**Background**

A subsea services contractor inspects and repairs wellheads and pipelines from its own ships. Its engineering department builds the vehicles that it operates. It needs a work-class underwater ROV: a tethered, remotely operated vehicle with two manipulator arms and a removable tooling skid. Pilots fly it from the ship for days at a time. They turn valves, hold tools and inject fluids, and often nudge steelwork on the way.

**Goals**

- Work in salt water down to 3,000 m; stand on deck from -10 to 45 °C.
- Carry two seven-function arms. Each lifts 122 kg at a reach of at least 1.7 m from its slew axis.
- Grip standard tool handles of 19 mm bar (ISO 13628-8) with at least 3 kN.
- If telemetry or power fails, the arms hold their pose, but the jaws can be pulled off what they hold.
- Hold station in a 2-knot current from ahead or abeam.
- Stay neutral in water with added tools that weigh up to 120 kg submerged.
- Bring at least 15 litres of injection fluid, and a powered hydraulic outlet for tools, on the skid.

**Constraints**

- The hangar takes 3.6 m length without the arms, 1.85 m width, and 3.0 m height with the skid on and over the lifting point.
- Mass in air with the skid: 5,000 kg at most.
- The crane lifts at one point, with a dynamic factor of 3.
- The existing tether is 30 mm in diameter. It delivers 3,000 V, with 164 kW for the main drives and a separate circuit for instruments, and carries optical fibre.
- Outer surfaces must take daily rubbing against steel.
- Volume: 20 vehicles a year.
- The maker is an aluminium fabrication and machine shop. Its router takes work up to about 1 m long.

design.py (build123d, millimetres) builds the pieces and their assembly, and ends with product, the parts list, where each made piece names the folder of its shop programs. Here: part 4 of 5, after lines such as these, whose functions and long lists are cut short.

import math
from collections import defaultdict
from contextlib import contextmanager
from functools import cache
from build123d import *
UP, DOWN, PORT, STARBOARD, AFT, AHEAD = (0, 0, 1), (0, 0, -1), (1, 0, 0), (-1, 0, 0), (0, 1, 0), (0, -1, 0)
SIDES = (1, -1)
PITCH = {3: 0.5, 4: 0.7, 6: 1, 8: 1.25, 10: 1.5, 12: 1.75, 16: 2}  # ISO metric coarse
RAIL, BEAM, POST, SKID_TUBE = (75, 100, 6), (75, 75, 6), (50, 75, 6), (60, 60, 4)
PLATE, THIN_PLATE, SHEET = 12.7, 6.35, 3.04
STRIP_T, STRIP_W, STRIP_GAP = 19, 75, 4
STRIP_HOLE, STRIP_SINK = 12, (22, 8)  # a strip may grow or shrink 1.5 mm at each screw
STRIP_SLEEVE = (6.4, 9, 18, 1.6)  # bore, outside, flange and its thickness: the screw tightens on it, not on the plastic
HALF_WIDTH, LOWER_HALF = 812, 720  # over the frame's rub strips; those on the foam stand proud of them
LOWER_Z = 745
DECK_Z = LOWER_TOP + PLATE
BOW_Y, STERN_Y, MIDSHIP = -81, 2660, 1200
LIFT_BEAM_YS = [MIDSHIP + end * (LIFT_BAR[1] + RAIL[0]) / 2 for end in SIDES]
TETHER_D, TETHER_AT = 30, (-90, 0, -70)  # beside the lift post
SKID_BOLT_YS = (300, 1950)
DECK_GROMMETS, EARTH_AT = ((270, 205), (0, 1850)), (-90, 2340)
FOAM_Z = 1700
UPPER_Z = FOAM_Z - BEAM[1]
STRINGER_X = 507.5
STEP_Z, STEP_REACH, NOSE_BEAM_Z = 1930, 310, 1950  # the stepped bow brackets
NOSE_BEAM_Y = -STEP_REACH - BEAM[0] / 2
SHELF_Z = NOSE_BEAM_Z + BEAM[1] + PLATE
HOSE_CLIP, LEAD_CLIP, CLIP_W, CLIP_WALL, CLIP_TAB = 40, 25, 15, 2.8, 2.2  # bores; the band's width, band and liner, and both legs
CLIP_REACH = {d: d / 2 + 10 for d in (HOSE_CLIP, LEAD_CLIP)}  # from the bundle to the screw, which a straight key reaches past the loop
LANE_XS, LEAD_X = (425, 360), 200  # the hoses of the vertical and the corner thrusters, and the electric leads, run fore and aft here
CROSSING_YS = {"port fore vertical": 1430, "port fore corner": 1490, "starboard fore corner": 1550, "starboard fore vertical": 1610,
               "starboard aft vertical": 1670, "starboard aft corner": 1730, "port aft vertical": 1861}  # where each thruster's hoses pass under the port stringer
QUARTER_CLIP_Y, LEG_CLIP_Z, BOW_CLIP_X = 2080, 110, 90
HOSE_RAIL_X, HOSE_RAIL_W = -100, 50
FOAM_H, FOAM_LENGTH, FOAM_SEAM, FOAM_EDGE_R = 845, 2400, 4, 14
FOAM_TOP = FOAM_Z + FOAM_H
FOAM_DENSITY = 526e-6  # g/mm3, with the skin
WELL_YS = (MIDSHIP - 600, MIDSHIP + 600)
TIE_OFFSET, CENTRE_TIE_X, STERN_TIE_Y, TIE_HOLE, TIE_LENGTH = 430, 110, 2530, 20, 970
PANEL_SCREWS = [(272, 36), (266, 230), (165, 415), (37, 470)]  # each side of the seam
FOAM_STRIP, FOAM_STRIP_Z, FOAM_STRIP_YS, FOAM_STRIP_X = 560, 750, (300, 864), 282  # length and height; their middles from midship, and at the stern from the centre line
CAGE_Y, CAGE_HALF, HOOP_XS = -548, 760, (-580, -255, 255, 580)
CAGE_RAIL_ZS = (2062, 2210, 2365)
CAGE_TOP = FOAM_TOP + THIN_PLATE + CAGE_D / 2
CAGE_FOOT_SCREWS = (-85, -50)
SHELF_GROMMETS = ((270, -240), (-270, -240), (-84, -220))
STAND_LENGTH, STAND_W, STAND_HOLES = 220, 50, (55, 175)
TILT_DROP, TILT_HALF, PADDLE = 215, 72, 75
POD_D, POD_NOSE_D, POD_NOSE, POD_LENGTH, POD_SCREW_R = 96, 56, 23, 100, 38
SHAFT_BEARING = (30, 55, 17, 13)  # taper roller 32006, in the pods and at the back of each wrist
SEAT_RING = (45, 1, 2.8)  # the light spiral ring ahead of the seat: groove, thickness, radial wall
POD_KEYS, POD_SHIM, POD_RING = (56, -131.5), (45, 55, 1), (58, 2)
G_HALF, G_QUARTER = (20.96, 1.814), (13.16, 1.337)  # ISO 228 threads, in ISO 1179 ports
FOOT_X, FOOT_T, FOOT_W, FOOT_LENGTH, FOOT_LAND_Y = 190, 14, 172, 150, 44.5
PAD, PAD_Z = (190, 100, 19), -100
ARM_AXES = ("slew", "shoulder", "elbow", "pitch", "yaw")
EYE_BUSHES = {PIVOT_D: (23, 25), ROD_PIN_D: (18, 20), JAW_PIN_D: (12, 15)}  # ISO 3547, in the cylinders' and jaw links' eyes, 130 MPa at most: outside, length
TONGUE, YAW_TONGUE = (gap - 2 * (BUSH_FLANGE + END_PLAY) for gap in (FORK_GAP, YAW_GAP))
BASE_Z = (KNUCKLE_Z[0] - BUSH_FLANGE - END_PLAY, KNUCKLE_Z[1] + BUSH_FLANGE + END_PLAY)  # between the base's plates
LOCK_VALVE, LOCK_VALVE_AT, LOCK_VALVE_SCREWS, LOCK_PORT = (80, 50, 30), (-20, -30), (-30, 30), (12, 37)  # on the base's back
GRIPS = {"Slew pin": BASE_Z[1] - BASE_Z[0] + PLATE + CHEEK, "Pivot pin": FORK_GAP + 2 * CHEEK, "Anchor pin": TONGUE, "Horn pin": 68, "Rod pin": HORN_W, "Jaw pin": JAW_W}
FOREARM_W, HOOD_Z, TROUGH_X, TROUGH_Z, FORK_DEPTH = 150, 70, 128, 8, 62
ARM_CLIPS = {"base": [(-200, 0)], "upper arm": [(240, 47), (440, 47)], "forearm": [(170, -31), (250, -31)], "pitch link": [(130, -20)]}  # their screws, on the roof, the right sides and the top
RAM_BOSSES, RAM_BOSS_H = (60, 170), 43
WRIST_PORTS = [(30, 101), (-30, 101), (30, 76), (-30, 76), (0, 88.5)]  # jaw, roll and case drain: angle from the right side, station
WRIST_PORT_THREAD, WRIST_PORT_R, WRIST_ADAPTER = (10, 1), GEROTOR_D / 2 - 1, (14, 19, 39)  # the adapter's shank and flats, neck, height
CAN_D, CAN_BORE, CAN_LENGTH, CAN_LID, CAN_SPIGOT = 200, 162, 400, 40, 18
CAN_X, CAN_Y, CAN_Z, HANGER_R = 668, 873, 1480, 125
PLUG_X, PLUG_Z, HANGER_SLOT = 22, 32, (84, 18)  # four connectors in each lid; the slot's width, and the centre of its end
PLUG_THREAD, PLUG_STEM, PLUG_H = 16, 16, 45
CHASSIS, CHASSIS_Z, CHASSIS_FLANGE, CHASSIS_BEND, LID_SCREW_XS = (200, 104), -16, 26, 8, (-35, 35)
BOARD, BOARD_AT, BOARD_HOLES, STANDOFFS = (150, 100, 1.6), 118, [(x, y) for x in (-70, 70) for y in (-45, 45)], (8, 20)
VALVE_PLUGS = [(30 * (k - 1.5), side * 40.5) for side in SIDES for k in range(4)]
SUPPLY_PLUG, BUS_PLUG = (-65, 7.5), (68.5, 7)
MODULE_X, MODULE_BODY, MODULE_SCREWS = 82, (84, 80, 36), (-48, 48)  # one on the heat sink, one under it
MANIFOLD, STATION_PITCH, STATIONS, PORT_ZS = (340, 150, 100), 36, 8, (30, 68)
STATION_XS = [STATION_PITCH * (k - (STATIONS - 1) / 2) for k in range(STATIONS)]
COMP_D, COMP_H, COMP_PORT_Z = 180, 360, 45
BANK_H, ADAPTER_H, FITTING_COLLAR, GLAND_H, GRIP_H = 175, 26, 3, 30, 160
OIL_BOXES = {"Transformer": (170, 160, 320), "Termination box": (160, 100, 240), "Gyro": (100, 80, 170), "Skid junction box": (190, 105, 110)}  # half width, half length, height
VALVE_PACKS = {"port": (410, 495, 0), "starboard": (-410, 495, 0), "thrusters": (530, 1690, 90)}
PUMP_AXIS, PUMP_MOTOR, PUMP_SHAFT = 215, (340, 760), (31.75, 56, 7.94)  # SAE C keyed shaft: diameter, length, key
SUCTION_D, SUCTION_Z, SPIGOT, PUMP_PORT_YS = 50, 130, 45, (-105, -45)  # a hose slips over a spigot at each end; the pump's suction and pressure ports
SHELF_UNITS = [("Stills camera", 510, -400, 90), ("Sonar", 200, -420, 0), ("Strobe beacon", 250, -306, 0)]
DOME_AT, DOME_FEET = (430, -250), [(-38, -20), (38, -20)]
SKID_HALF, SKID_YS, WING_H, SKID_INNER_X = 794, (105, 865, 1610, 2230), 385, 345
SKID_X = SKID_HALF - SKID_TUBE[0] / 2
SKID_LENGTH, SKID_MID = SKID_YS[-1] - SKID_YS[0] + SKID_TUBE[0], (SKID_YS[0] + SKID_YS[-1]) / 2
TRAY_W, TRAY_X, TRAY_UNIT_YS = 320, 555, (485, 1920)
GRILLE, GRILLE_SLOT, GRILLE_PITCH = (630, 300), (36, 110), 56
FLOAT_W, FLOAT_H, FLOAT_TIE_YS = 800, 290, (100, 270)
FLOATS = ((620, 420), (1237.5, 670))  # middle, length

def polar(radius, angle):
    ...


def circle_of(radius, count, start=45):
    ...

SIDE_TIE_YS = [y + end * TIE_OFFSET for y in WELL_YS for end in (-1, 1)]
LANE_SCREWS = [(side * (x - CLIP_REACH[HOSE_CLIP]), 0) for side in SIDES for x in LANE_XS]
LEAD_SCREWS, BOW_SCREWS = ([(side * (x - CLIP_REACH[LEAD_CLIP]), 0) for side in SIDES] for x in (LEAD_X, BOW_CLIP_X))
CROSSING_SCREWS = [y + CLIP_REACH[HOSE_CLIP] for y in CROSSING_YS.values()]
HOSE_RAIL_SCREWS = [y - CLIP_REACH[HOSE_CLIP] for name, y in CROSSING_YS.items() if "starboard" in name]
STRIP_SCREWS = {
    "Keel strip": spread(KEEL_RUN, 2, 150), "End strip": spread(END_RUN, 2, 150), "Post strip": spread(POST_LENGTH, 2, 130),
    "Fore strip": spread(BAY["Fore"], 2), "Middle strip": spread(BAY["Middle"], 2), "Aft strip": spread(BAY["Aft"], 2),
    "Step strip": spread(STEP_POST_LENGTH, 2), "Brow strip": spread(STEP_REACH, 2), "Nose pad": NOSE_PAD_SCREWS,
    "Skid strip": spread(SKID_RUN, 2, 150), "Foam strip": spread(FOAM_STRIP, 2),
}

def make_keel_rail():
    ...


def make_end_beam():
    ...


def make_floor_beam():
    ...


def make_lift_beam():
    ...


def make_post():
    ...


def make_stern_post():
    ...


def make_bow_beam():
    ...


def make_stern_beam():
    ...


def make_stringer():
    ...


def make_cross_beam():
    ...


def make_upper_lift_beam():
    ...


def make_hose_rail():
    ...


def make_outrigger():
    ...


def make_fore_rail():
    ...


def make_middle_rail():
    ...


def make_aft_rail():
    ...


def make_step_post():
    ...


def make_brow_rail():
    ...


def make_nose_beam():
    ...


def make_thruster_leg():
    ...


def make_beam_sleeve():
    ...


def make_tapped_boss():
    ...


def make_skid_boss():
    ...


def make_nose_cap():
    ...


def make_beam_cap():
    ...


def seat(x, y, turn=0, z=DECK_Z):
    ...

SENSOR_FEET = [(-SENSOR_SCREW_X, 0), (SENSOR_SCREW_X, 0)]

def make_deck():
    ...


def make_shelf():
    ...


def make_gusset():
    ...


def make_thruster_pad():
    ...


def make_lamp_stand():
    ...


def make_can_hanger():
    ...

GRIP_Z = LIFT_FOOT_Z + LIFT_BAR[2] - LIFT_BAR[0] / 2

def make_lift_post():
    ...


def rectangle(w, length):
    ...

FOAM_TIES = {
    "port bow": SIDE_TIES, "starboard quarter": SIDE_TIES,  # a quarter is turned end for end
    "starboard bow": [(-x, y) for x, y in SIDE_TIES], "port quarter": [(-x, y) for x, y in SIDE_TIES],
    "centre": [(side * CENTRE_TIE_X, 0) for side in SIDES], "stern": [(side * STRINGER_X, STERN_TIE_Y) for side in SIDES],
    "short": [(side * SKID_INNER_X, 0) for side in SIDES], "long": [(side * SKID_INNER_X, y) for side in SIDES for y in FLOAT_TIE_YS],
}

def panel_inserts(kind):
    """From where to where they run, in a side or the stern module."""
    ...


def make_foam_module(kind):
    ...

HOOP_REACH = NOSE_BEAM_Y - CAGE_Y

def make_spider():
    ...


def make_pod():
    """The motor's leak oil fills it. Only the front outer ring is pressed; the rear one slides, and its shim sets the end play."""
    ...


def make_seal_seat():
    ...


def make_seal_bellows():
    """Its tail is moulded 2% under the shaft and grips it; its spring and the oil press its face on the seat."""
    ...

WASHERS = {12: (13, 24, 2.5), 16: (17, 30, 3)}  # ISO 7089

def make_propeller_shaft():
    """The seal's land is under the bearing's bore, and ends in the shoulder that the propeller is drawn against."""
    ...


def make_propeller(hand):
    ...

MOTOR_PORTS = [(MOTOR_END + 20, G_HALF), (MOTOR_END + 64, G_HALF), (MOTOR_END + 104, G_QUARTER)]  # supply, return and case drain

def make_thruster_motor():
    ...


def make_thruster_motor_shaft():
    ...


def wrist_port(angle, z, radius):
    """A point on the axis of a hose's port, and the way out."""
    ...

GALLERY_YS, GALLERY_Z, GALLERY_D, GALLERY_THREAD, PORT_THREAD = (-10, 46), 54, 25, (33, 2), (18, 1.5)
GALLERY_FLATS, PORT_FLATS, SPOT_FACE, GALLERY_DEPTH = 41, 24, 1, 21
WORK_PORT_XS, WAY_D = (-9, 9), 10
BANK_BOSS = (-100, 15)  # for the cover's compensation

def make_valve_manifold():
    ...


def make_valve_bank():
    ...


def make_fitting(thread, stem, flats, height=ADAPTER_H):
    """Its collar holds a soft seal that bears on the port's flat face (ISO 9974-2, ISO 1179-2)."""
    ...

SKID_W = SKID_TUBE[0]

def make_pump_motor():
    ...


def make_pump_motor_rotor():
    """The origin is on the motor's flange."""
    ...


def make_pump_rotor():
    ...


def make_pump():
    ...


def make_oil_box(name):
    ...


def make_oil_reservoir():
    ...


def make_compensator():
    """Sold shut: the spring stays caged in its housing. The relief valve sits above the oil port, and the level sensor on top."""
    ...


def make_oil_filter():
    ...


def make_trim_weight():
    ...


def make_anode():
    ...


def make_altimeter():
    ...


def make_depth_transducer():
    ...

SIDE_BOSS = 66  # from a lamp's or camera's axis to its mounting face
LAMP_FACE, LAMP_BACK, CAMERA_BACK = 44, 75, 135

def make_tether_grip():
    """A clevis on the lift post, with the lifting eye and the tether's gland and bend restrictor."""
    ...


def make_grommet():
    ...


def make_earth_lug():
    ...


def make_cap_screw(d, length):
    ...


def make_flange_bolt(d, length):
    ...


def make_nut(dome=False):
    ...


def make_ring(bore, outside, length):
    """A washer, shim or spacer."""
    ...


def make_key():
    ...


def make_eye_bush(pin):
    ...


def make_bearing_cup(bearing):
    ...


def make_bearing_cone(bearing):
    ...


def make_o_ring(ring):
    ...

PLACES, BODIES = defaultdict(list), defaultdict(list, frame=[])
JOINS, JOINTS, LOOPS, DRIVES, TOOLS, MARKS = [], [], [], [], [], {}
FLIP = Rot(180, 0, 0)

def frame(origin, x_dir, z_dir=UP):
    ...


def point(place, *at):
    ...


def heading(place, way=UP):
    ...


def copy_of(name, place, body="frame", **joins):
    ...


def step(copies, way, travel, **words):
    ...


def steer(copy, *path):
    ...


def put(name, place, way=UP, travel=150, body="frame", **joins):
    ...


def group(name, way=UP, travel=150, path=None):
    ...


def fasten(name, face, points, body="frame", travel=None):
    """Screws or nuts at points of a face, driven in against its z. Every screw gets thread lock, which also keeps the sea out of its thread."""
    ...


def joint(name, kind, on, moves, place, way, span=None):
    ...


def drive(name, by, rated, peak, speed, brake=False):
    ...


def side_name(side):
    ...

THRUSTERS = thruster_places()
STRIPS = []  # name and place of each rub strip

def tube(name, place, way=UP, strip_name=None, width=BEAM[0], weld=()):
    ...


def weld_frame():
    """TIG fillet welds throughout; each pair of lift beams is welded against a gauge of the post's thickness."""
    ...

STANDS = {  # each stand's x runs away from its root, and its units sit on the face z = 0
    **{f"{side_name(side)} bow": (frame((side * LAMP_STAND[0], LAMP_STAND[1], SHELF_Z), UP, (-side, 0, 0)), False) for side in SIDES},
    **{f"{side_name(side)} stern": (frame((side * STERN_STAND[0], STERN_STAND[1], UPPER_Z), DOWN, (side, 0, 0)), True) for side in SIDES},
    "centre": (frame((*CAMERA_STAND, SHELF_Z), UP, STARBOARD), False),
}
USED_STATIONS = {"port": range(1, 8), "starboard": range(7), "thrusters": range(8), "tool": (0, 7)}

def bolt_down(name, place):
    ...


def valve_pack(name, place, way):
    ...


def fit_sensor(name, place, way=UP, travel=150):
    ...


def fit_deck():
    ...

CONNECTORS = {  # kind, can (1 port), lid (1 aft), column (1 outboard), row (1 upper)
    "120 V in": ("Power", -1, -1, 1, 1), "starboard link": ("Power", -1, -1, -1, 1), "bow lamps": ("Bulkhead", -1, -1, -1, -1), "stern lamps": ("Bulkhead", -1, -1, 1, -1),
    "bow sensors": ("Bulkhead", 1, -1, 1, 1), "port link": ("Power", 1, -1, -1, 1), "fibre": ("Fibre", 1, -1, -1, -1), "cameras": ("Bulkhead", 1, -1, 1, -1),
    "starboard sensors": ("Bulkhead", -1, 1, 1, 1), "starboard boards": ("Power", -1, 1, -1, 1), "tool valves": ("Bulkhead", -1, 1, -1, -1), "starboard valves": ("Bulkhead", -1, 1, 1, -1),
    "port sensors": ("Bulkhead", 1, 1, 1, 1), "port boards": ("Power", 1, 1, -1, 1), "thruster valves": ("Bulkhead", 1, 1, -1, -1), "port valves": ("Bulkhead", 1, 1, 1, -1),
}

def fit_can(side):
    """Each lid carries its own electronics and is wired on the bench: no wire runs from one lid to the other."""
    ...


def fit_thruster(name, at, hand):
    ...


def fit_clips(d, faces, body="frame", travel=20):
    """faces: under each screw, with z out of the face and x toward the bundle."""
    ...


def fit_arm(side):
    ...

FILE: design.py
def fit_optic(name, face, look, body="frame"):
    """face: on the bracket, with z into it. look: the way the lamp or camera points."""
    outward = Vector(heading(face, DOWN))
    place = frame(face.position + outward * SIDE_BOSS, outward, look)
    with group(f"{name} {len(PLACES[name]) + 1}", (0, math.copysign(1, look[1]), 0) if look[1] < 0 else outward, 200 if look[1] < 0 else 10):
        parts = [copy_of(name, place, body)]
        if name == "Lamp":  # it comes with its glass fitted
            parts.append(copy_of("Lamp glass", place * Pos(0, 0, LAMP_FACE), body))
        step(parts, UP, 150)
    fasten("Cap screw M8x25", face * Pos(0, 0, PLATE), [(0, 0)], body)
    return place


def looking(sense, dip):
    run, drop = polar(1, -dip)
    return 0, sense * run, drop


LAMP_DIP = 22


def fit_optics():
    for name, (stand, astern) in STANDS.items():
        units = [None, "Camera"] if name == "centre" else ["Lamp", "Camera" if name == "starboard stern" else "Lamp"]
        for k, (unit, x) in enumerate(zip(units, STAND_HOLES)):
            if unit:
                MARKS[f"{name} {k}"] = fit_optic(unit, stand * Pos(x, 0, 0), looking(1 if astern else -1, LAMP_DIP if unit == "Lamp" else 5))
    for name, *where in SHELF_UNITS:
        fit_sensor(name, seat(*where, SHELF_Z))
    under = seat(*DOME_AT, 0, SHELF_Z - PLATE) * Rot(0, 180, 0)
    put("Dome camera", under, DOWN)
    fasten("Cap screw M8x20", under * Pos(0, 0, 8), DOME_FEET, travel=280)
    mount = Pos(0, NOSE_BEAM_Y, NOSE_BEAM_Z) * FLIP
    head = Pos(0, NOSE_BEAM_Y, NOSE_BEAM_Z - TILT_DROP)
    tilt = head * Rot(LAMP_DIP, 0, 0)
    unit = [copy_of("Pan drive", mount), copy_of("Pan head", head, "pan head"), copy_of("Tilt shaft", tilt, "tilt shaft")]
    step(unit, DOWN, 150)
    fasten("Cap screw M8x20", mount * Pos(0, 0, 8), SENSOR_FEET)
    for side, name in ((1, "Camera"), (-1, "Lamp")):
        MARKS[f"tilt {name}"] = fit_optic(name, tilt * frame((side * TILT_HALF, 0, -PADDLE), UP, (-side, 0, 0)), looking(-1, LAMP_DIP), "tilt shaft")
    joint("camera pan", "hinge", "frame", "pan head", head, UP, (-80, 80))
    joint("camera tilt", "hinge", "pan head", "tilt shaft", head, PORT, (-30 - LAMP_DIP, 60 - LAMP_DIP))
    drive("camera pan", unit[:2], 40, 60, 30, brake=True)  # both are held by their worms
    drive("camera tilt", unit[1:], 40, 60, 30, brake=True)
    MARKS.update({"pan head": head, "tilt shaft": tilt})


def fit_foam_module(name, kind, place, way=UP, travel=1000):
    put(name, place, way, travel)
    return [tuple(point(place, x, y, 0))[:2] for x, y in FOAM_TIES[kind]]


def weld_cage():
    lying = lambda origin, run, copes=UP: frame(origin, Vector(copes).cross(Vector(run)), run)
    rails = []
    for k, x in enumerate(HOOP_XS):
        hoop = put("Cage hoop", frame((x, CAGE_Y, SHELF_Z), AFT), PORT, weld=rails)
        name = "Cage centre rail" if k == 1 else "Cage front rail"
        rails = [put(name, lying((x, CAGE_Y, z), PORT), PORT, weld=[hoop]) for z in CAGE_RAIL_ZS[::2] if k < 3]
        if k == 1:
            put("Cage post", lying((0, CAGE_Y, CAGE_RAIL_ZS[0]), UP, PORT), PORT, 300, weld=rails)
    hoops = [f"Cage hoop-{k + 1}" for k in range(len(HOOP_XS))]
    arch = put("Cage arch", seat(0, NOSE_BEAM_Y, 180, SHELF_Z), AFT, weld=hoops)
    for side, hoop in ((-1, hoops[0]), (1, hoops[-1])):
        for z in CAGE_RAIL_ZS[::-1]:
            put("Cage side rail", lying((side * HOOP_XS[3], CAGE_Y, z), (side * (CAGE_HALF - HOOP_XS[3]), HOOP_REACH, 0)), DOWN, 400, weld=[hoop, arch])
        put("Cage foot", frame((side * CAGE_HALF, NOSE_BEAM_Y, SHELF_Z - PLATE), (side, 0, 0)), DOWN, weld=[arch])
        stay = put("Cage stay", lying((side * STRINGER_X, NOSE_BEAM_Y, CAGE_TOP), AFT, PORT), AFT, weld=[arch])
        put("Stay foot", Pos(side * STRINGER_X, SIDE_TIE_YS[0], FOAM_TOP), DOWN, weld=[stay])


def fit_foam_and_cage():
    level, turned_round, ties = Pos(0, 0, FOAM_Z), Pos(0, FOAM_LENGTH, FOAM_Z) * Rot(0, 0, 180), []
    for place in (level, turned_round):
        ties += fit_foam_module("Centre foam", "centre", place * Pos(0, WELL_YS[0], 0))
    for kind in ("port bow", "starboard bow", "port quarter", "starboard quarter", "stern"):
        ties += fit_foam_module(f"{kind.capitalize()} foam", kind, turned_round if "quarter" in kind else level)
    with group("bow cage", UP, 600):
        weld_cage()
    fasten("Cap screw M10x30", Pos(0, NOSE_BEAM_Y, SHELF_Z), [(side * (CAGE_HALF + x), 0) for side in SIDES for x in CAGE_FOOT_SCREWS], travel=100)
    step([copy_of("Foam washer", Pos(x, y, FOAM_TOP)) for x, y in ties if y > SIDE_TIE_YS[0] + 1], UP, 20)
    fasten(f"Tie rod M16x{TIE_LENGTH}", Pos(0, 0, (FOAM_TOP + THIN_PLATE + UPPER_Z + TIE_LENGTH) / 2), ties)
    for x, y in ties:
        past_post = [[0, 130, 0]] * (y == SIDE_TIE_YS[2])
        under_clips = 50 if past_post or abs(x) < STRINGER_X / 2 else 25
        steer(copy_of("Lock nut M16", Pos(x, y, UPPER_Z) * FLIP), [0, 0, -under_clips], *past_post)
    fasten("Lock nut M16", Pos(0, 0, FOAM_TOP + THIN_PLATE), ties)
    for side in SIDES:
        face = frame((side * HALF_WIDTH, MIDSHIP, FOAM_Z), (0, side, 0), (side, 0, 0))
        put("Side panel", face, (side, 0, 0), 30)
        floor, points = face * Pos(0, 0, STRIP_T - STRIP_SINK[1]), [(s * y, z) for s in SIDES for y, z in PANEL_SCREWS]
        step([copy_of("Strip sleeve", floor * Pos(*at)) for at in points], heading(floor), 25)
        fasten("Panel screw", floor * Pos(0, 0, STRIP_SLEEVE[3]), points)
        height = FOAM_Z + FOAM_STRIP_Z
        STRIPS.extend(("Foam strip", frame((side * (HALF_WIDTH + STRIP_T / 2), MIDSHIP + end * y, height), (0, side, 0))) for end in SIDES for y in FOAM_STRIP_YS)
        STRIPS.append(("Foam strip", frame((side * FOAM_STRIP_X, STERN_Y + STRIP_T / 2, height), STARBOARD)))


def fit_frame_clips():
    under = lambda x, y, toward=None: frame((x, y, UPPER_Z), toward or (math.copysign(1, x), 0, 0), DOWN)
    crossings = [under(STRINGER_X, y, AHEAD) for y in CROSSING_SCREWS] + [under(HOSE_RAIL_X, y, AFT) for y in HOSE_RAIL_SCREWS]
    lanes = [under(x, LIFT_BEAM_YS[0]) for x, _ in LANE_SCREWS] + [under(x, y) for x, _ in LANE_SCREWS[1::2] for y in WELL_YS if x < 0 or y < MIDSHIP]
    fit_clips(HOSE_CLIP, crossings + lanes + [under(side * STRINGER_X, QUARTER_CLIP_Y) for side in SIDES], travel=400)
    to_bow = [under(x, y) for screws, y in ((LEAD_SCREWS, WELL_YS[0]), (BOW_SCREWS, BEAM[0] / 2)) for x, _ in screws]
    fit_clips(LEAD_CLIP, to_bow + [under(-STRINGER_X, y) for y in CROSSING_SCREWS[::3]], travel=400)
    for name in THRUSTERS:
        if name.endswith("vertical"):
            fit_clips(HOSE_CLIP, [MARKS[f"{name} leg"] * frame((LEG_CLIP_Z, 0, POST[1] / 2), AHEAD)], travel=100)


def fit_strips():
    """Fits those that are waiting: first the vehicle's, and later the skid's."""
    while STRIPS:
        name, place = STRIPS.pop(0)
        put(name, place, heading(place, AHEAD), 30)
        floor, points = place * frame((0, STRIP_SINK[1] - STRIP_T / 2, 0), PORT, AHEAD), [(x, 0) for x in STRIP_SCREWS[name]]
        step([copy_of("Strip sleeve", floor * Pos(*at)) for at in points], heading(floor), 25)
        fasten("Strip screw with thread lock M6x20", floor * Pos(0, 0, STRIP_SLEEVE[3]), points, travel=30)


def fit_skid():
    half, posts, wing_beams, top_beams = SKID_W / 2, {}, {}, []
    upright = lambda x, y, height: frame((x, y, height / 2), UP, STARBOARD if x < 0 else PORT)
    with group("skid", DOWN, 300):
        rails = {1: tube("Skid rail", frame((SKID_X, SKID_MID, half), AFT), UP, "Skid strip", SKID_W)}
        floors = [put("Skid floor beam", Pos(0, y, half), weld=[rails[1]]) for y in SKID_YS]
        rails[-1] = tube("Skid rail", frame((-SKID_X, SKID_MID, half), AHEAD), STARBOARD, "Skid strip", SKID_W, floors)
        for side in SIDES:
            put("Skid tray", Pos(side * TRAY_X, SKID_MID, SKID_W), weld=floors)
            posts[side] = [put("Skid post", upright(side * SKID_INNER_X, y, LOWER_Z), weld=[floor]) for y, floor in zip(SKID_YS, floors)]
            wing = [put("Skid wing post", upright(side * SKID_X, y, WING_H), weld=[rails[side]]) for y in SKID_YS]
            top = tube("Skid rail", frame((side * SKID_X, SKID_MID, WING_H - half), (0, side, 0)), UP, "Skid strip", SKID_W, wing)
            wing_beams[side] = [put("Skid wing beam", Pos(side * (SKID_X + SKID_INNER_X) / 2, y, WING_H - half), weld=[top, post]) for y, post in zip(SKID_YS, posts[side])]
            top_beams.append(tube("Skid top rail", frame((side * SKID_INNER_X, SKID_MID, LOWER_Z - half), AFT), weld=posts[side]))
            for y, post in zip(SKID_YS[1:3], posts[side][1:3]):
                corner = (side * (SKID_INNER_X + half - THIN_PLATE) + THIN_PLATE / 2, y + half, LOWER_Z - SKID_W)
                put("Skid gusset", frame(corner, AFT, STARBOARD), (side, 0, 0), weld=[post, top_beams[-1]])
        for y in SKID_YS:
            put("Skid top beam", Pos(0, y, LOWER_Z - half), weld=top_beams)
        put("Skid grille", frame((0, SKID_YS[0] + THIN_PLATE / 2, SKID_W + GRILLE[1] / 2), PORT, AHEAD), AHEAD, weld=[floors[0], posts[1][0], posts[-1][0]])
        shelf = Pos(TRAY_X, sum(SKID_YS[2:]) / 2, WING_H)
        put("Skid shelf", shelf, weld=wing_beams[1][2:])
        for kind, (middle, _) in zip(("short", "long"), FLOATS):
            underside = LOWER_Z - SKID_W - FLOAT_H
            ties = fit_foam_module(f"{kind.capitalize()} float", kind, Pos(0, middle, underside), PORT, 1300)
            step([copy_of("Foam washer", Pos(x, y, underside - THIN_PLATE)) for x, y in ties], DOWN, 20)
            fasten("Tie rod M16x400", Pos(0, 0, LOWER_Z + 22), ties)
            fasten("Lock nut M16", Pos(0, 0, LOWER_Z), ties)
            fasten("Lock nut M16", Pos(0, 0, underside - THIN_PLATE) * Rot(0, 180, 0), ties, travel=300)
        tray = lambda side, k, turn=0: seat(side * TRAY_X, TRAY_UNIT_YS[k], turn, SKID_W + PLATE)
        valve_pack("tool", tray(1, 0, 90), UP)
        for name, place in (("Intervention pump", tray(1, 1)), ("Fluid tank", tray(-1, 0)), ("Fluid tank", tray(-1, 1))):
            put(name, place, PORT if name == "Intervention pump" else UP, 400)
            bolt_down(name, place)
        put("Skid junction box", shelf * Pos(0, 0, PLATE) * Rot(0, 0, 90), UP, 400)
        bolt_down("Skid junction box", shelf * Pos(0, 0, PLATE) * Rot(0, 0, 90))
        fit_strips()
    fasten("Flange bolt M16x100", Pos(0, 0, LOWER_Z - SKID_W) * Rot(0, 180, 0), [(side * SKID_INNER_X, y) for side in SIDES for y in SKID_BOLT_YS])


def lay_out():
    weld_frame()
    fit_frame_clips()
    fit_deck()
    for name, at in THRUSTERS.items():
        fit_thruster(name, at, 1 if ("port" in name) == ("fore" in name) else -1)
    for side in SIDES:
        fit_can(side)
        fit_arm(side)
    fit_optics()
    fit_foam_and_cage()
    fit_strips()
    fit_skid()


# ---------------------------------------------------------------- cables and hoses
#
# 3000 V 3~, 2 x 20 A    tether > termination box > each pump motor (82 kW, thermal cut-out), on a cable of its own
# 3000 V 1~, 2 A         tether > termination box > transformer (5 kVA, fused)
# Earth                  the tether's screen > termination box > a lug of its own on the deck; every case is bolted to the frame
# 120 V, 25 A            transformer > starboard can: the power supply, and through the lamp switch's fuses eight lamps of 2.1 A;
#                        that switch is solid-state, and the controller works it
# 24 V, 33 A             power supply > link whip, on 35 A ways > four valve driver boards (10 A fuse each), controller, multiplexer,
#                        cameras, sensors, pan and tilt
# Valve coils, 0.8 A     a low-side switch each on the boards > one 17-core cable to each valve bank; the tool bank's by the skid's junction box
# Data                   fibre: termination box > multiplexer > controller; RS-485 in the link whip to boards, lamp switch, sensors
#                        and oil level sensors, and to the pan and tilt unit; coax to the cameras. The arms are rate-controlled, by eye
# Stop                   the console's button and the earth-fault monitor open the surface contactors, which stops both pumps;
#                        without telemetry the boards switch off, the valves centre, the cylinders' check valves and the roll lock valves
#                        hold the arms, and the jaws, which have none, can be pulled off what they hold
# Oil, 207 bar           reservoirs > pumps > filters > valve packs > motors and cylinders > valve packs > reservoirs, as do all case drains.
#                        Both units feed the thrusters, 360 L/min at full pressure for their 8 x 48; the starboard unit feeds the arms and tools too
# Oil, 0.4 to 0.7 bar    compensators > pump motors, transformer, junction boxes and the valve banks' covers
#
# Leads that share a connector are one moulded whip, and hoses that share a port meet in a tee; each is drawn on its own

CABLES = []
HOSE, LEAD, WHITE_HOSE, YELLOW_LEAD = "black rubber", "#24262b plastic", "#d5dde0 plastic", "#c3cf3a plastic"
HOSE_Z, LEAD_Z = (UPPER_Z - CLIP_WALL - d / 2 for d in (HOSE_CLIP, LEAD_CLIP))  # the middle of a bundle in its clips
BERTHS = [(0, 0), *circle_of(8, 6, 0), *circle_of(8 * math.sqrt(3), 6, 30), *circle_of(16, 6, 0)]  # of 8 mm hoses and leads in a bundle


def held(corner):
    """A corner is a point on the frame, or what on() gives."""
    return corner if isinstance(corner[0], str) else ("frame", corner)


def lead(d, finish, *corners, sweep=None):
    """A cable or hose round corners, which are swept."""
    corners = [held(corner) for corner in corners]
    through, last = [], len(corners) - 2
    for k, ((body_a, a), (body_b, b)) in enumerate(zip(corners, corners[1:])):
        run = Vector(b) - Vector(a)
        cut, way = min(sweep or 4 * d + 30, run.length / 2 if 0 < k < last else run.length), run.normalized()
        start, end = cut * (k > 0), run.length - cut * (k < last)
        stops = [(body_a, start), (body_b, end)] if end - start > 1 else [(body_b if k == last else body_a, end if k == last else start)]
        through += [[body, [round(v, 1) for v in Vector(a) + way * along], [round(v, 3) for v in way]] for body, along in stops]
    CABLES.append({"d": d, "finish": finish, "through": through})


def bundled(corners, berth):
    """The corners of one hose in a bundle that runs round these without twisting. Its berth is across the first run, which is upright or runs fore and aft."""
    corners = [held(corner) for corner in corners]
    ways = [(Vector(b) - Vector(a)).normalized() for (_, a), (_, b) in zip(corners, corners[1:])]
    beside = ways[0].cross(Vector(PORT)).normalized()
    offset, path = beside.cross(ways[0]) * berth[0] + beside * berth[1], []
    for (body, at), before, after in zip(corners, ways[:1] + ways, ways + ways[-1:]):
        offset -= before * offset.dot(before)
        offset -= before * offset.dot(after) / (1 + before.dot(after))
        path.append((body, list(Vector(at) + offset)))
    return path


def on(mark, *at):
    """A point in the coordinates of a link, barrel, lamp or camera."""
    body = mark if mark in BODIES else "tilt shaft" if mark.startswith("tilt") else "frame"
    return body, point(MARKS[mark], *at)


def port(place, at, way, straight=60):
    """Two corners: where a hose or cable leaves its unit, and a straight length further on."""
    return [point(place, *at), point(place, *(Vector(at) + Vector(way) * straight))]


def unit(name, k=0):
    return PLACES[name][k]


def gland(name, column, row, straight=70):
    half_x, half_y, height = OIL_BOXES[name]
    return port(unit(name), (column * half_x / 2, row * half_y / 2, height + GLAND_H), UP, straight)


def can_plug(connector, straight=60):
    _, side, end, column, row = CONNECTORS[connector]
    middle = Pos(side * (CAN_X + column * PLUG_X), CAN_Y + CAN_LENGTH / 2, CAN_Z + row * PLUG_Z)
    return port(middle, (0, end * (CAN_LENGTH / 2 + CAN_LID + PLUG_H), 0), (0, end, 0), straight)


def work_port(pack, station, line, straight=45):
    return port(MARKS[f"{pack} pack"], (STATION_XS[station] + WORK_PORT_XS[line], SPOT_FACE - MANIFOLD[1] / 2 - ADAPTER_H, PORT_ZS[line]), AHEAD, straight)


def gallery(pack, end, line, straight=95):
    return port(MARKS[f"{pack} pack"], (end * (MANIFOLD[0] / 2 + ADAPTER_H), GALLERY_YS[line], GALLERY_Z), (end, 0, 0), straight)


def bank_plug(pack):
    return port(MARKS[f"{pack} pack"], (0, 0, MANIFOLD[2] + BANK_H), UP)[::-1]


def bank_boss(pack):
    return port(MARKS[f"{pack} pack"], (*BANK_BOSS, MANIFOLD[2] + BANK_H), UP, 40)[::-1]


def tank_top(side, angle):
    """angle: from outboard toward the stern."""
    x, y = polar(85, angle)
    return port(unit("Oil reservoir", side < 0), (side * x, y, 480), UP, 110)


def tank_side(side, angle, z):
    x, y = polar(1, angle)
    return port(unit("Oil reservoir", side < 0), (side * 118 * x, 118 * y, z), (side * x, y, 0), 110)[::-1]


def level(corner, z):
    x, y, _ = held(corner)[1]
    return x, y, z


def lay_power():
    (x, y), over, inlet = (TETHER_AT[0], MIDSHIP + TETHER_AT[1]), GRIP_Z + TETHER_AT[2] + GRIP_H + 95, gland("Termination box", 0, -1, 280)
    lead(TETHER_D, YELLOW_LEAD, *[(0, aft, FOAM_TOP + TETHER_D / 2 + 1) for aft in (STERN_Y, y + 550)], (x, y + 200, over), (x, y, over), (x, y, inlet[1][2]), (0, y + 400, inlet[1][2]), *inlet[::-1], sweep=95)
    for k, side in enumerate(SIDES):
        outlet = gland("Termination box", side, -1, 220)
        lead(22, LEAD, *outlet, *port(unit("Pump motor", k), (0, 260, PUMP_AXIS + PUMP_MOTOR[0] / 2 + 25), UP, 80)[::-1])
    outlet, inlet = gland("Termination box", -1, 1, 250), gland("Transformer", 0, 1, 130)
    lead(16, LEAD, *outlet, (-40, 2300, inlet[1][2] - 30), (75, 1350, inlet[1][2]), (75, 1050, inlet[1][2]), *inlet[::-1])
    outlet, inlet = gland("Termination box", 1, 1, 190), can_plug("fibre", 70)
    lead(10, YELLOW_LEAD, *outlet, (330, 2300, outlet[1][2]), (500, 2000, inlet[1][2]), (500, *inlet[1][1:]), *inlet[::-1])
    lead(16, LEAD, *gland("Transformer", -1, -1, 130), (-450, 630, CAN_Z), *can_plug("120 V in", 140)[::-1])
    lead(14, LEAD, *can_plug("starboard link", 85), *can_plug("port link", 85)[::-1])
    for side in SIDES:
        fore, aft = (can_plug(f"{side_name(side)} {name}", 50) for name in ("link", "boards"))
        lead(14, LEAD, *fore, *[(side * 530, *end[1][1:]) for end in (fore, aft)], *aft[::-1])
    lead(7, YELLOW_LEAD, *port(unit("Earth lug"), (34, 0, 4.5), PORT, 30), (-150, 2380, DECK_Z + 40), *port(unit("Termination box"), (-110, -100, 60), AHEAD, 30)[::-1])


def wire_can(side):
    """Each fore connector goes straight to its module, and two jumpers take supply and bus on to the lower one.
    Aft, each board's coils have a connector of their own; the link feeds both boards and the sensors' connector."""
    sink, tray, inner = MARKS[f"{side_name(side)} heat sink"], MARKS[f"{side_name(side)} chassis"], PLUG_STEM - CAN_LID - CAN_SPIGOT
    wire = lambda place, d, *corners: lead(d, LEAD, *[point(place, *at) for at in corners], sweep=13)
    plug = lambda column, row, *xs: [(x, side * column * PLUG_X, row * PLUG_Z - CHASSIS_Z) for x in (*xs, inner)]
    for y, z in rectangle(2 * PLUG_X, 2 * PLUG_Z):
        wire(sink, 6, (inner, y, z), (MODULE_X - MODULE_BODY[0] / 2, y, z))
    for flank in SIDES:
        wire(sink, 4, *[(MODULE_X, flank * y, z) for y, z in ((MODULE_BODY[1] / 2, PLUG_Z), (62, PLUG_Z), (62, -PLUG_Z), (MODULE_BODY[1] / 2, -PLUG_Z))])
    for k, column in enumerate(SIDES):
        z, low, high = sum(STANDOFFS[:k + 1]) + (k + 1) * BOARD[2] + 3, -PLUG_Z - CHASSIS_Z, PLUG_Z - CHASSIS_Z
        for u, v in VALVE_PLUGS:
            x, lane = BOARD_AT + u, math.copysign(58 + 5 * k, v)
            wire(tray, 2.5, (x, v, z), (x, lane, z), (x, lane, low), *plug(column, -1, 30))
        wire(tray, 3, (BOARD_AT + SUPPLY_PLUG[0], SUPPLY_PLUG[1], z), (30, SUPPLY_PLUG[1], z), *plug(-1, 1, 16))
        wire(tray, 3, (BOARD_AT + BUS_PLUG[0], BUS_PLUG[1], z), (210 + 6 * k, BUS_PLUG[1], z), (210, BUS_PLUG[1], high + 14), *plug(-1, 1, 40))
    wire(tray, 4, *plug(-1, 1, 25)[::-1], *plug(1, 1, 25))


def lay_valve_and_sensor_leads():
    def low_road(side, connector, k):
        x = side * (648 + 14 * k)
        return [*can_plug(connector, 60), (side * 672, 1424, 1250 + 20 * k), (x, 1160 + 16 * k, 1150), (x, 1160 + 16 * k, 985 - 16 * k), (x, 640, 985 - 16 * k)]

    for side, finish in ((1, YELLOW_LEAD), (-1, LEAD)):
        inlet, sensors = bank_plug(side_name(side)), f"{side_name(side)} sensors"
        lead(14, finish, *low_road(side, f"{side_name(side)} valves", 0), (side * 580, 590, inlet[0][2]), *inlet)
        lead(6, LEAD, *can_plug(sensors, 85), (side * 480, 1400, 1480), *port(unit("Oil reservoir", side < 0), (0, 0, 560), UP)[::-1])
        for place in PLACES["Compensator"]:
            if place.position.X * side > 0:
                lead(6, LEAD, *can_plug(sensors, 85), (side * 610, 1440, 1380), *port(place, (0, 0, COMP_H + GLAND_H), UP, 30)[::-1])
    lead(10, YELLOW_LEAD, *low_road(1, "port sensors", 1), (130, 600, 969), (100, 400, 1150), *port(unit("Depth transducer"), (0, 0, 230), UP)[::-1])
    lead(10, YELLOW_LEAD, *low_road(1, "port sensors", 2), (160, 600, 953), (130, 300, 1130), *gland("Gyro", 1, 1)[::-1])
    lead(14, LEAD, *can_plug("thruster valves", 110), (560, 1600, 1330), *bank_plug("thrusters"))
    lead(8, LEAD, *can_plug("starboard sensors", 120), (-670, 1560, 1330), (-670, 2100, 1130), *port(unit("Altimeter"), (0, 0, 190), UP, 80)[::-1])
    x, y = DECK_GROMMETS[1]
    lead(14, LEAD, *can_plug("tool valves", 120), (-300, 1600, 1400), (x - 30, y, 1400), (x, y, 1200), (x, y, 620), *gland("Skid junction box", 1, 1, 82)[::-1])
    lead(14, WHITE_HOSE, *gland("Skid junction box", -1, 1), (500, 1430, 420), (680, 1040, 405), (670, 600, 405), *bank_plug("tool"))


def lay_lamp_and_camera_leads():
    def tail(mark):
        back = CAMERA_BACK if "Camera" in mark or mark in ("centre 1", "starboard stern 1") else LAMP_BACK
        return [on(mark, 0, 0, -back - 50), on(mark, 0, 0, -back)]

    def to_bow(connector, berth):
        side = CONNECTORS[connector][1]
        run = [(side * x, y, LEAD_Z) for x, y in ((LEAD_X, 710), (LEAD_X, 500), (BOW_CLIP_X, 150), (BOW_CLIP_X, -60))]
        return [*can_plug(connector, 110), (side * 540, 680, CAN_Z), (side * 330, 800, CAN_Z + 50), (side * LEAD_X, 800, LEAD_Z - 30), *bundled([*run, level(run[-1], NOSE_BEAM_Z - 60)], BERTHS[berth])]

    def through_shelf(grommet, berth, last):
        (x, y), (u, v) = SHELF_GROMMETS[grommet], BERTHS[berth]
        at = (x + u, y + v, NOSE_BEAM_Z - 60)
        return [at, level(at, held(last[0])[1][2]), *last]

    astern = [(-STRINGER_X - CLIP_REACH[LEAD_CLIP], y, z) for y, z in ((900, LEAD_Z), (1950, LEAD_Z))] + [(-450, 2020, 1500), (-180, 2200, 1500)]
    for grommet, side in enumerate(SIDES):
        for k in range(2):
            lead(8, LEAD, *to_bow("bow lamps", 1 + 2 * grommet + k), *through_shelf(grommet, 1 + 3 * k, tail(f"{side_name(side)} bow {k}")))
            units, start = tail(f"{side_name(side)} stern {k}"), can_plug("cameras" if (side, k) == (-1, 1) else "stern lamps", 95)
            lead(8, LEAD, *start, (-530, start[1][1], start[1][2] + 20), *bundled(astern, BERTHS[(3 + 2 * grommet + k) % 6]), (held(units[0])[1][0], 2330, held(units[0])[1][2]), *units)
    lead(8, LEAD, *to_bow("cameras", 4), *through_shelf(2, 0, tail("centre 1")))
    lead(8, LEAD, *to_bow("bow sensors", 2), *through_shelf(0, 3, port(unit("Sonar"), (0, 45, 60), AFT)[::-1]))
    lead(8, LEAD, *to_bow("cameras", 1), *through_shelf(0, 6, port(unit("Stills camera"), (48, 36, 60), (0.8, 0.6, 0))[::-1]))
    lead(8, LEAD, *to_bow("cameras", 6), *port(unit("Dome camera"), (25, 20, 60), PORT)[::-1])
    lead(8, LEAD, *to_bow("bow sensors", 3), *port(unit("Pan drive"), (0, -55, 60), AHEAD)[::-1])
    lead(8, LEAD, *to_bow("cameras", 0), (40, NOSE_BEAM_Y + 130, NOSE_BEAM_Z - 50), on("pan head", 200, 60, 130), *tail("tilt Camera"))
    lead(8, LEAD, *to_bow("bow lamps", 0), (-BOW_CLIP_X, -550, NOSE_BEAM_Z - 30), (-BOW_CLIP_X, -540, 1770), on("pan head", -BOW_CLIP_X, -55, 15), on("pan head", -110, 110, 50), *tail("tilt Lamp"))

def lay_supply_hoses():
    """1 inch hoses carry each pump's 200 L/min at 6.6 m/s; the arms and tools have 3/4 and 1/2 inch."""
    filters, over = {}, DECK_Z + PUMP_AXIS + PUMP_MOTOR[0] / 2 + 10
    for k, side in enumerate(SIDES):
        pump, tank, strainer = unit("Pump", k), unit("Oil reservoir", k), unit("Oil filter", k)
        lead(SUCTION_D + 10, HOSE, point(tank, 0, 118 + SPIGOT, PUMP_AXIS + SUCTION_Z), point(pump, 0, PUMP_PORT_YS[0] - 30 - SPIGOT, SUCTION_Z))
        lead(12, HOSE, *port(pump, (-side * 65, -120, 40), (-side, 0, 0), 70), (side * 100, 1400, 1448), *tank_top(side, 120)[::-1])
        inlet, outlet = port(strainer, (-side * 62, 0, 50), (-side, 0, 0), 105), port(pump, (0, PUMP_PORT_YS[1], 115), UP, 120)
        lead(36, HOSE, *outlet, (side * 400, 1370, outlet[1][2]), (side * 400, 990, outlet[1][2]), *inlet[::-1], sweep=110)
        filters[side] = port(strainer, (0, 0, 370), UP, 115)
    high, (supply, back) = filters[1][1][2], (gallery("thrusters", -1, line, 110) for line in range(2))
    lead(36, HOSE, *filters[1], level(supply[1], high), *supply[::-1], sweep=110)
    lead(36, HOSE, *back, level(back[1], 1160), tank_side(1, 45, 302)[-1], sweep=130)
    supply, back = gallery("thrusters", 1, 0, 155), gallery("thrusters", 1, 1, 110)
    lead(36, HOSE, *filters[-1], (-470, 1400, high), (-470, supply[1][1], over), level(supply[1], over), *supply[::-1], sweep=110)
    lead(36, HOSE, *back, level(back[1], over), (-420, back[1][1], over), (-420, 1500, 1200), *tank_side(-1, 45, 302), sweep=110)
    supply, back = (gallery("starboard", -1, line, 85) for line in range(2))
    lead(30, HOSE, *filters[-1], level(supply[1], high - 20), *supply[::-1], sweep=100)
    lead(30, HOSE, *back, level(back[1], 1260), *tank_side(-1, -90, 402), sweep=100)
    x, y = DECK_GROMMETS[0]
    for line in range(2):
        lead(30, HOSE, gallery("starboard", 1, line)[0], gallery("port", -1, line)[0])
        out, drop, aft = gallery("port", 1, line, 62 + 22 * line), (x, y + 11 - 22 * line), 290 - 22 * line
        lead(20, HOSE, *out, (out[1][0], aft, 960), (380, aft, 960), (*drop, 1000), (*drop, 250 - 22 * line), *gallery("tool", -1, line, 65)[::-1], sweep=75)


def lay_compensation_hoses():
    outlets = [port(place, (COMP_D / 2 + ADAPTER_H, 0, COMP_PORT_Z), PORT, 30) for place in PLACES["Compensator"]]
    motor = lambda k, y: port(unit("Pump motor", k), (SIDES[k] * (PUMP_MOTOR[0] / 2 - 10), y, PUMP_AXIS), (SIDES[k], 0, 0), 40)
    box = lambda name, side, y, z: port(unit(name), (side * OIL_BOXES[name][0], y, z), (side, 0, 0), 35)
    rise = lambda outlet: [*outlet, level(outlet[1], 1245)]
    lead(8, HOSE, *rise(outlets[0]), (435, 1400, 1245), *motor(0, -100)[::-1])
    lead(8, HOSE, *rise(outlets[1]), (-440, 1120, 1245), (-445, 930, 1160), *box("Transformer", -1, 100, 267)[::-1])
    lead(8, HOSE, *rise(outlets[2]), (-560, 1700, 1150), *motor(1, -250)[::-1])
    lead(8, HOSE, *rise(outlets[3]), (-560, 2080, 1125), (-450, 2380, 1120), *box("Termination box", -1, 0, 150)[::-1])
    lead(8, HOSE, *motor(0, -40), (440, 1880, 1173), (440, 1680, 1173), *bank_boss("thrusters"))
    for side in SIDES:
        lead(8, HOSE, *box("Transformer", side, -100, 267), (side * 230, 600, 1173), *bank_boss(side_name(side)))
    x, y = DECK_GROMMETS[1]
    lead(8, HOSE, *box("Termination box", 1, -50, 150), (195, 2340, 1008), (x + 14, 2340, 1008), (x + 14, y, 1008), (x + 14, y, 600), *gland("Skid junction box", 0, 1, 62)[::-1])
    lead(8, HOSE, *gland("Skid junction box", -1, -1, 40), (520, 1430, 440), (660, 1040, 420), (650, 600, 420), *bank_boss("tool"))


def thruster_run(name, station):
    """The way of a thruster's hoses from over the valve pack to its motor, and the corner at which its drain hose joins them."""
    at, (side, end, kind) = THRUSTERS[name], name.split()
    side, quarter = 1 if side == "port" else -1, STRINGER_X + CLIP_REACH[HOSE_CLIP]
    lane, y = side * LANE_XS[(end, kind) != ("fore", "vertical")], CROSSING_YS.get(name, 1920)
    plan = [(690, y)] + [(lane, y)] * (name in CROSSING_YS) + [(lane, 980)] * (end == "fore")
    joins = len(plan) + (name not in CROSSING_YS)
    if kind == "corner":
        plan += [(lane, 460), (side * 490, 460)] if end == "fore" else [(lane, 1890)] * (side < 0) + [(side * quarter, 1990), (side * quarter, 2160)]
    clip = (FOOT_X + PAD[2] + POST[0] / 2 + CLIP_REACH[HOSE_CLIP], POST[1] / 2 + UPPER_Z - HOSE_Z)
    climb = [point(at, *clip, z) for z in (250, -110)] if kind == "vertical" else []
    plan += [(lane, WELL_YS[0] + side * 105)] if climb and end == "fore" else []
    foot = (700, VALVE_PACKS["thrusters"][1] + STATION_XS[station])
    return [(*foot, 1020), (*foot, 1120), *[(*corner, HOSE_Z) for corner in plan], *climb], joins + 1


def lay_thruster_hoses():
    for station, name in enumerate([*CROSSING_YS, "port aft corner"]):
        at, (run, joins) = THRUSTERS[name], thruster_run(name, station)
        side = math.copysign(1, at.position.X)
        for line, ((z, _), berth) in enumerate(zip(MOTOR_PORTS, ((10, 0), (-10, 0), (0, 14)))):  # supply, return and drain
            way, end = bundled(run, berth), port(at, (POD_D / 2 + ADAPTER_H, 0, z), PORT, 70)
            end = [point(at, 250, 45, z), *end[::-1]] if name.endswith("vertical") else [level(end[0], way[-1][1][2]), end[0]]
            if line < 2:
                lead(20, HOSE, *work_port("thrusters", station, line, 80 - 20 * line), *way[1:], *end, sweep=70)
            else:
                top = tank_top(side, (-40 if "fore" in name else 60) - 35 * name.endswith("vertical"))
                lead(12, HOSE, *top, *[(430, 1880, 1550)] * (name not in CROSSING_YS), *way[joins:], *end, sweep=70)


def lay_arm_hoses(side):
    """Thirteen hoses run as one bundle through the clips on the arm's starboard side, with a bight at each joint; those that go furthest lie in its middle."""
    arm, (big, small) = side_name(side), ((CLIP_REACH[d], d / 2 + CLIP_WALL) for d in (HOSE_CLIP, LEAD_CLIP))
    roof = (ARM_CLIPS["base"][0][1] - big[0], BASE_Z[1] + PLATE + big[1])
    cheek = (-GRIPS["Pivot pin"] / 2 - big[1], ARM_CLIPS["upper arm"][0][1] - big[0])
    flank = (-FOREARM_W / 2 - small[1], ARM_CLIPS["forearm"][0][1] + small[0])
    top = (ARM_CLIPS["pitch link"][0][1] - small[0], TONGUE / 2 + small[1])
    spine = [on(f"{arm} {link}", *at) for link, *at in (
        ("base", -450, roof[0], 10), ("base", -450, *roof), ("base", -110, *roof), ("knuckle", 10, -110, 190), ("knuckle", 100, -150, 90),
        ("upper arm", 150, *cheek), ("upper arm", 320, *cheek), ("upper arm", 570, *cheek), ("forearm", -20, -160, 50), ("forearm", 100, *flank), ("forearm", 320, *flank),
        ("pitch link", 0, -160, 30), ("pitch link", 55, *top), ("pitch link", 200, *top), ("pitch link", 280, -60, 170))]
    ends = [[on(f"{arm} wrist", z, y, -x) for (x, y, z), _ in (wrist_port(*where, WRIST_PORT_R + WRIST_ADAPTER[2] + straight) for straight in (100, 0))] for where in WRIST_PORTS]
    lead(8, HOSE, *tank_top(side, -110), (side * 300, 620, 1330), on(f"{arm} base", -560, roof[0], 210), *bundled(spine, BERTHS[0])[1:], *ends[-1])
    for station, axis in enumerate(("jaw", "roll", *ARM_AXES[::-1])):
        for line in range(2):
            k, x = 2 * station + line, RAM_BOSSES[line]
            start, run = work_port(arm, USED_STATIONS[arm][station], line), bundled(spine, BERTHS[k + 1])
            ram = lambda *points: [on(f"{arm} {axis} barrel", *at) for at in points]
            edge = 1 if axis == "yaw" else -1
            under_guard = [(-10, edge * (20 + 10 * line), 36), (x - 50, edge * 38, 35), (x, edge * 38, 35), (x, edge * 12, 35)][1 - line:]
            if axis == "roll":
                below, above = (port(MARKS[f"{arm} lock valve"], (SIDES[line] * LOCK_PORT[0], way * LOCK_PORT[1], LOCK_VALVE[2] / 2), (0, way, 0), 32) for way in (-1, 1))
                lead(8, HOSE, *start, (below[1][0], 290, below[1][2]), *below[::-1])
                start, run = [*above, on(f"{arm} base", -450, roof[0], 40)], run[1:]
            if axis in ("jaw", "roll"):
                end = run + ends[k]
            elif axis == "yaw":
                end = run[:12] + [on(f"{arm} pitch link", 70, -60, -75), on(f"{arm} pitch link", 10, 140, -75), *ram(*under_guard)]
            elif axis == "pitch":
                end = run[:9] + ram((20, -110, 45), *under_guard)
            elif axis == "slew":
                end = [on(f"{arm} base", -400, 150, 30), *ram((x, -100, 35), (x, -12, 35))]
            else:
                end = run[:7] + [on(f"{arm} upper arm", 400 if axis == "elbow" else 280, -95, -190), *ram((x, 0, 130), (x, 0, RAM_BOSS_H))]
            lead(8, HOSE, *start, *end)


def coil(centre, normal, radius, start, turns):
    place = frame(centre, Vector(UP).cross(Vector(normal)), normal)
    return [point(place, *polar(radius, start - 45 * k), -2 * k) for k in range(round(8 * turns) + 1)]


def lay_tool_hoses():
    """The pump's delivery hose is parked on a tank, and the tool's two hoses are coupled to each other."""
    tanks, pump = PLACES["Fluid tank"], unit("Intervention pump")
    ends = [[port(tank, (0, end * 165, 130), (0, end, 0)) for end in (-1, 1)] for tank in tanks]
    lead(16, WHITE_HOSE, ends[0][1][0], ends[1][0][0])
    lead(16, WHITE_HOSE, *ends[1][1], *port(pump, (0, 160, 95), AFT, 65)[::-1])
    lead(16, WHITE_HOSE, ends[0][0][0], (-TRAY_X, 10, 200), *coil((-240, 10, 285), AHEAD, 270, 135, 2.1), (40, 45, 600), (380, 45, 590), (400, 45, 250), (462, 200, 200), (462, 1500, 200), *port(pump, (0, -160, 130), AHEAD)[::-1])
    for line in range(2):
        lead(14, HOSE, *work_port("tool", 7, line, 70 - 20 * line), (700 - 20 * line, 1500, 150), *port(pump, (30 - 60 * line, -160, 95), AHEAD)[::-1])
    hanging = coil((1010, -420, 370), (0.62, -0.55, 0.56), 205, 135, 1.9)
    lead(14, WHITE_HOSE, *work_port("tool", 0, 0, 60), (640, 150, 250), (640, -20, 250), *hanging[::-1], (700, -380, 560), (470, -250, 330), (560, 200, 150), (720, 250, 150), *work_port("tool", 0, 1, 85)[::-1])


def lay_cables():
    lay_power()
    lay_valve_and_sensor_leads()
    lay_lamp_and_camera_leads()
    lay_supply_hoses()
    lay_compensation_hoses()
    lay_thruster_hoses()
    for side in SIDES:
        wire_can(side)
        lay_arm_hoses(side)
    lay_tool_hoses()


def copies(piece, name):
    return [place * piece for place in PLACES[name]]


ALUMINIUM, SHEET_ALUMINIUM, STAINLESS = "aluminium 6061-T6", "aluminium 5052-H32", "stainless steel 316"
HARD_STAINLESS = "stainless steel 420"
BEARING_STAINLESS = "stainless steel 440C"  # 58 HRC; the bearings run in oil, and are stainless like their shafts against water that passes a seal
BARE, ARM_GREY, YELLOW, PALE_YELLOW, BLACK, STEEL = "aluminium", "#666c6c paint", "#d9cf1c plastic", "#cfd648 paint", "#1c1d20 paint", "stainless steel"
ANODISED_GREY, ANODISED_BLACK, FLOAT_GREEN, NICKEL = "#666c6c anodised", "#1c1d20 anodised", "#b9cf35 plastic", "nickel"


def made(folder, material=ALUMINIUM, finish=BARE):
    return {"folder": folder, "material": material, "finish": finish}


def bought(name, material=STAINLESS, finish=STEEL, grams=None, threads=(), **words):
    listed = [{"male": male, "d": d, "pitch": pitch, "from": list(start), "to": list(end)} for male, d, pitch, start, end in threads]
    return {"bought": name, "material": material, "finish": finish, **({"grams": grams} if grams else {}), **({"threads": listed} if listed else {}), **words}


def buoyancy(kind, finish=YELLOW):
    name = f"syntactic foam buoyancy module for 3000 m, 526 kg/m3, with polyurethane skin: {kind}"
    return bought(name, "epoxy resin", finish, round(make_foam_module(kind).volume * FOAM_DENSITY), [(False, 6, PITCH[6], *ends) for ends in panel_inserts(kind)])


def threaded(name, thread, length, grams):
    return bought(name, grams=grams, threads=[(True, *thread, (0, 0, 0), (0, 0, -length))])


def eye_bush(pin):
    return bought("wrapped composite bush {} x {} x {}".format(pin, *EYE_BUSHES[pin]), "bronze strip with PTFE lining", "bronze", round(make_eye_bush(pin).volume * 7.5e-3))


def flange_bolt(d, length):
    return threaded(f"hex flange bolt M{d} x {length}, stainless A4-70, DIN 6921", (d, PITCH[d]), length, round(make_flange_bolt(d, length).volume * 8e-3))


SIDE_THREAD = [(False, 8, PITCH[8], (-SIDE_BOSS, 0, 0), (16 - SIDE_BOSS, 0, 0))]
GUARD_THREADS = [(False, 6, PITCH[6], (x, 0, RAM_BOSS_H), (x, 0, RAM_BOSS_H - 12)) for x in RAM_BOSSES]
WRIST_THREADS = [(False, *WRIST_PORT_THREAD, *[wrist_port(*where, WRIST_PORT_R - depth)[0] for depth in (0, 9)]) for where in WRIST_PORTS]
PUMP_DRIVE = "oil-filled subsea induction motor 3000 V 82 kW, 1780 rpm, with thermal cut-out"
PISTON_PUMP = "variable piston pump 200 L/min, 207 bar, with torque limiter set to 395 N m"
THRUSTER_MOTOR = "hydraulic piston motor 32 cm3, 105 N m at 207 bar, hollow shaft, case open through its flange"
MECHANICAL_SEAL = "mechanical face seal for a 28 mm shaft, EN 12756, silicon carbide faces, nbr bellows, 316 spring, 12 bar"
SMALL_BEARING = "stainless taper roller bearing 32006, 30 x 55 x 17"
LARGE_BEARING = "stainless taper roller bearing 32912, 60 x 85 x 17"
WRIST_MOTOR = "hydraulic gerotor motor 65 cm3 with valve plate and rotary union, 207 bar, 170 N m"
LARGE_CYLINDER = "subsea hydraulic cylinder 63/28 x 152, 207 bar, with check and relief valves"
SMALL_CYLINDER = "subsea hydraulic cylinder 45/20 x 141, 207 bar, with check and relief valves"
PITCH_CYLINDER = "subsea hydraulic cylinder 50/20 x 141, 207 bar, with check and relief valves"
JAW_CYLINDER = "hydraulic cartridge cylinder 40/16 x 22, 207 bar, with a 17-4 PH rod and M12 stud"
PAN_TILT = "subsea pan and tilt actuator 24 V 40 W, worm gear motors with potentiometers and end stops, 40 N m"
LAMP = "subsea lamp 120 V 250 W, 3000 m"


if __name__ == "__main__":
    lay_out()
    lay_cables()
    assembly = Compound(children=[
        *copies(make_keel_rail(), "Keel rail"),  # Keel rail
        *copies(make_end_beam(), "End beam"),  # End beam
        *copies(make_floor_beam(), "Floor beam"),  # Floor beam
        *copies(make_skid_boss(), "Skid boss"),  # Skid boss
        *copies(make_lift_beam(), "Lift beam"),  # Lift beam
        *copies(make_beam_sleeve(), "Beam sleeve"),  # Beam sleeve
        *copies(make_deck(), "Deck"),  # Deck
        *copies(make_post(), "Post"),  # Post
        *copies(make_gusset(), "Gusset"),  # Gusset
        *copies(make_stern_post(), "Stern post"),  # Stern post
        *copies(make_fore_rail(), "Fore rail"),  # Fore rail
        *copies(make_middle_rail(), "Middle rail"),  # Middle rail
        *copies(make_outrigger(), "Outrigger"),  # Outrigger
        *copies(make_aft_rail(), "Aft rail"),  # Aft rail
        *copies(make_stringer(), "Stringer"),  # Stringer
        *copies(make_can_hanger(), "Can hanger"),  # Can hanger
        *copies(make_bow_beam(), "Bow beam"),  # Bow beam
        *copies(make_stern_beam(), "Stern beam"),  # Stern beam
        *copies(make_beam_cap(), "Beam cap"),  # Beam cap
        *copies(make_cross_beam(), "Cross beam"),  # Cross beam
        *copies(make_upper_lift_beam(), "Upper lift beam"),  # Upper lift beam
        *copies(make_hose_rail(), "Hose rail"),  # Hose rail
        *copies(make_thruster_pad(), "Thruster pad"),  # Thruster pad
        *copies(make_thruster_leg(), "Thruster leg"),  # Thruster leg
        *copies(make_step_post(), "Step post"),  # Step post
        *copies(make_brow_rail(), "Brow rail"),  # Brow rail
        *copies(make_nose_beam(), "Nose beam"),  # Nose beam
        *copies(make_tapped_boss(), "Tapped boss"),  # Tapped boss
        *copies(make_nose_cap(), "Nose cap"),  # Nose cap
        *copies(make_shelf(), "Shelf"),  # Shelf
        *copies(make_lamp_stand(), "Lamp stand"),  # Lamp stand
        *copies(make_lift_post(), "Lift post"),  # Lift post
        *copies(make_flange_bolt(16, 100), "Flange bolt M16x100"),  # Flange bolt M16x100
        *copies(make_tether_grip(), "Tether grip"),  # Tether grip
        *copies(make_flange_bolt(16, 40), "Flange bolt M16x40"),  # Flange bolt M16x40
        *copies(make_depth_transducer(), "Depth transducer"),  # Depth transducer
        *copies(make_cap_screw(8, 20), "Cap screw M8x20"),  # Cap screw M8x20
        *copies(make_altimeter(), "Altimeter"),  # Altimeter
        *copies(make_oil_box("Transformer"), "Transformer"),  # Transformer
        *copies(make_flange_bolt(12, 25), "Flange bolt M12x25"),  # Flange bolt M12x25
        *copies(make_oil_box("Gyro"), "Gyro"),  # Gyro
        *copies(make_pump_motor(), "Pump motor"),  # Pump motor
        *copies(make_pump_motor_rotor(), "Pump motor rotor"),  # Pump motor rotor
        *copies(make_pump(), "Pump"),  # Pump
        *copies(make_pump_rotor(), "Pump rotor"),  # Pump rotor
        *copies(make_oil_reservoir(), "Oil reservoir"),  # Oil reservoir
        *copies(make_trim_weight(), "Trim weight"),  # Trim weight
        *copies(make_oil_filter(), "Oil filter"),  # Oil filter
        *copies(make_anode(), "Anode"),  # Anode
        *copies(make_oil_box("Termination box"), "Termination box"),  # Termination box
        *copies(make_compensator(), "Compensator"),  # Compensator
        *copies(make_valve_manifold(), "Valve manifold"),  # Valve manifold
        *copies(make_valve_bank(), "Valve bank"),  # Valve bank
        *copies(make_cap_screw(12, 30), "Cap screw M12x30"),  # Cap screw M12x30
        *copies(make_cap_screw(8, 140), "Cap screw M8x140"),  # Cap screw M8x140
        *copies(make_fitting(PORT_THREAD, 12, PORT_FLATS), "Hose adapter"),  # Hose adapter
        *copies(make_fitting(PORT_THREAD, 12, PORT_FLATS, 10), "Port plug"),  # Port plug
        *copies(make_fitting(GALLERY_THREAD, 18, GALLERY_FLATS), "Gallery adapter"),  # Gallery adapter
        *copies(make_fitting(PORT_THREAD, 12, PORT_FLATS), "Thruster hose adapter"),  # Thruster hose adapter
        *copies(make_fitting(GALLERY_THREAD, 18, GALLERY_FLATS, 14), "Gallery plug"),  # Gallery plug
        *copies(make_cap_screw(8, 160), "Cap screw M8x160"),  # Cap screw M8x160
        *copies(make_grommet(), "Grommet"),  # Grommet
        *copies(make_earth_lug(), "Earth lug"),  # Earth lug
        *copies(make_cap_screw(8, 12), "Cap screw M8x12"),  # Cap screw M8x12
        *copies(make_spider(), "Thruster spider"),  # Thruster spider
        *copies(make_pod(), "Thruster pod"),  # Thruster pod
        *copies(make_cap_screw(8, 25), "Cap screw M8x25"),  # Cap screw M8x25
        *copies(make_fitting(G_QUARTER, 12, 19), "Drain adapter"),  # Drain adapter
        *copies(make_fitting(G_HALF, 14, 27), "Motor adapter"),  # Motor adapter
        *copies(make_bearing_cup(SHAFT_BEARING), "Shaft bearing cup"),  # Shaft bearing cup
        *copies(make_bearing_cone(SHAFT_BEARING), "Shaft bearing cone"),  # Shaft bearing cone
        *copies(make_propeller_shaft(), "Propeller shaft"),  # Propeller shaft
        *copies(make_seal_seat(), "Thruster seal"),  # Thruster seal
        *copies(make_seal_bellows(), "Thruster seal bellows"),  # Thruster seal bellows
        *copies(make_ring(SEAT_RING[0] - 2 * SEAT_RING[2], *SEAT_RING[:2]), "Seat ring"),  # Seat ring
        *copies(make_key(), "Key"),  # Key
        *copies(make_ring(POD_SHIM[0], POD_SHIM[1] - 0.1, POD_SHIM[2]), "Bearing shim"),  # Bearing shim
        *copies(make_thruster_motor(), "Thruster motor"),  # Thruster motor
        *copies(make_thruster_motor_shaft(), "Thruster motor shaft"),  # Thruster motor shaft
        *copies(make_o_ring(POD_RING), "Pod O-ring"),  # Pod O-ring
        *copies(make_propeller(1), "Right-hand propeller"),  # Right-hand propeller
        *copies(make_ring(*WASHERS[16]), "Washer M16"),  # Washer M16
        *copies(make_nut(dome=True), "Propeller nut with thread lock"),  # Propeller nut with thread lock
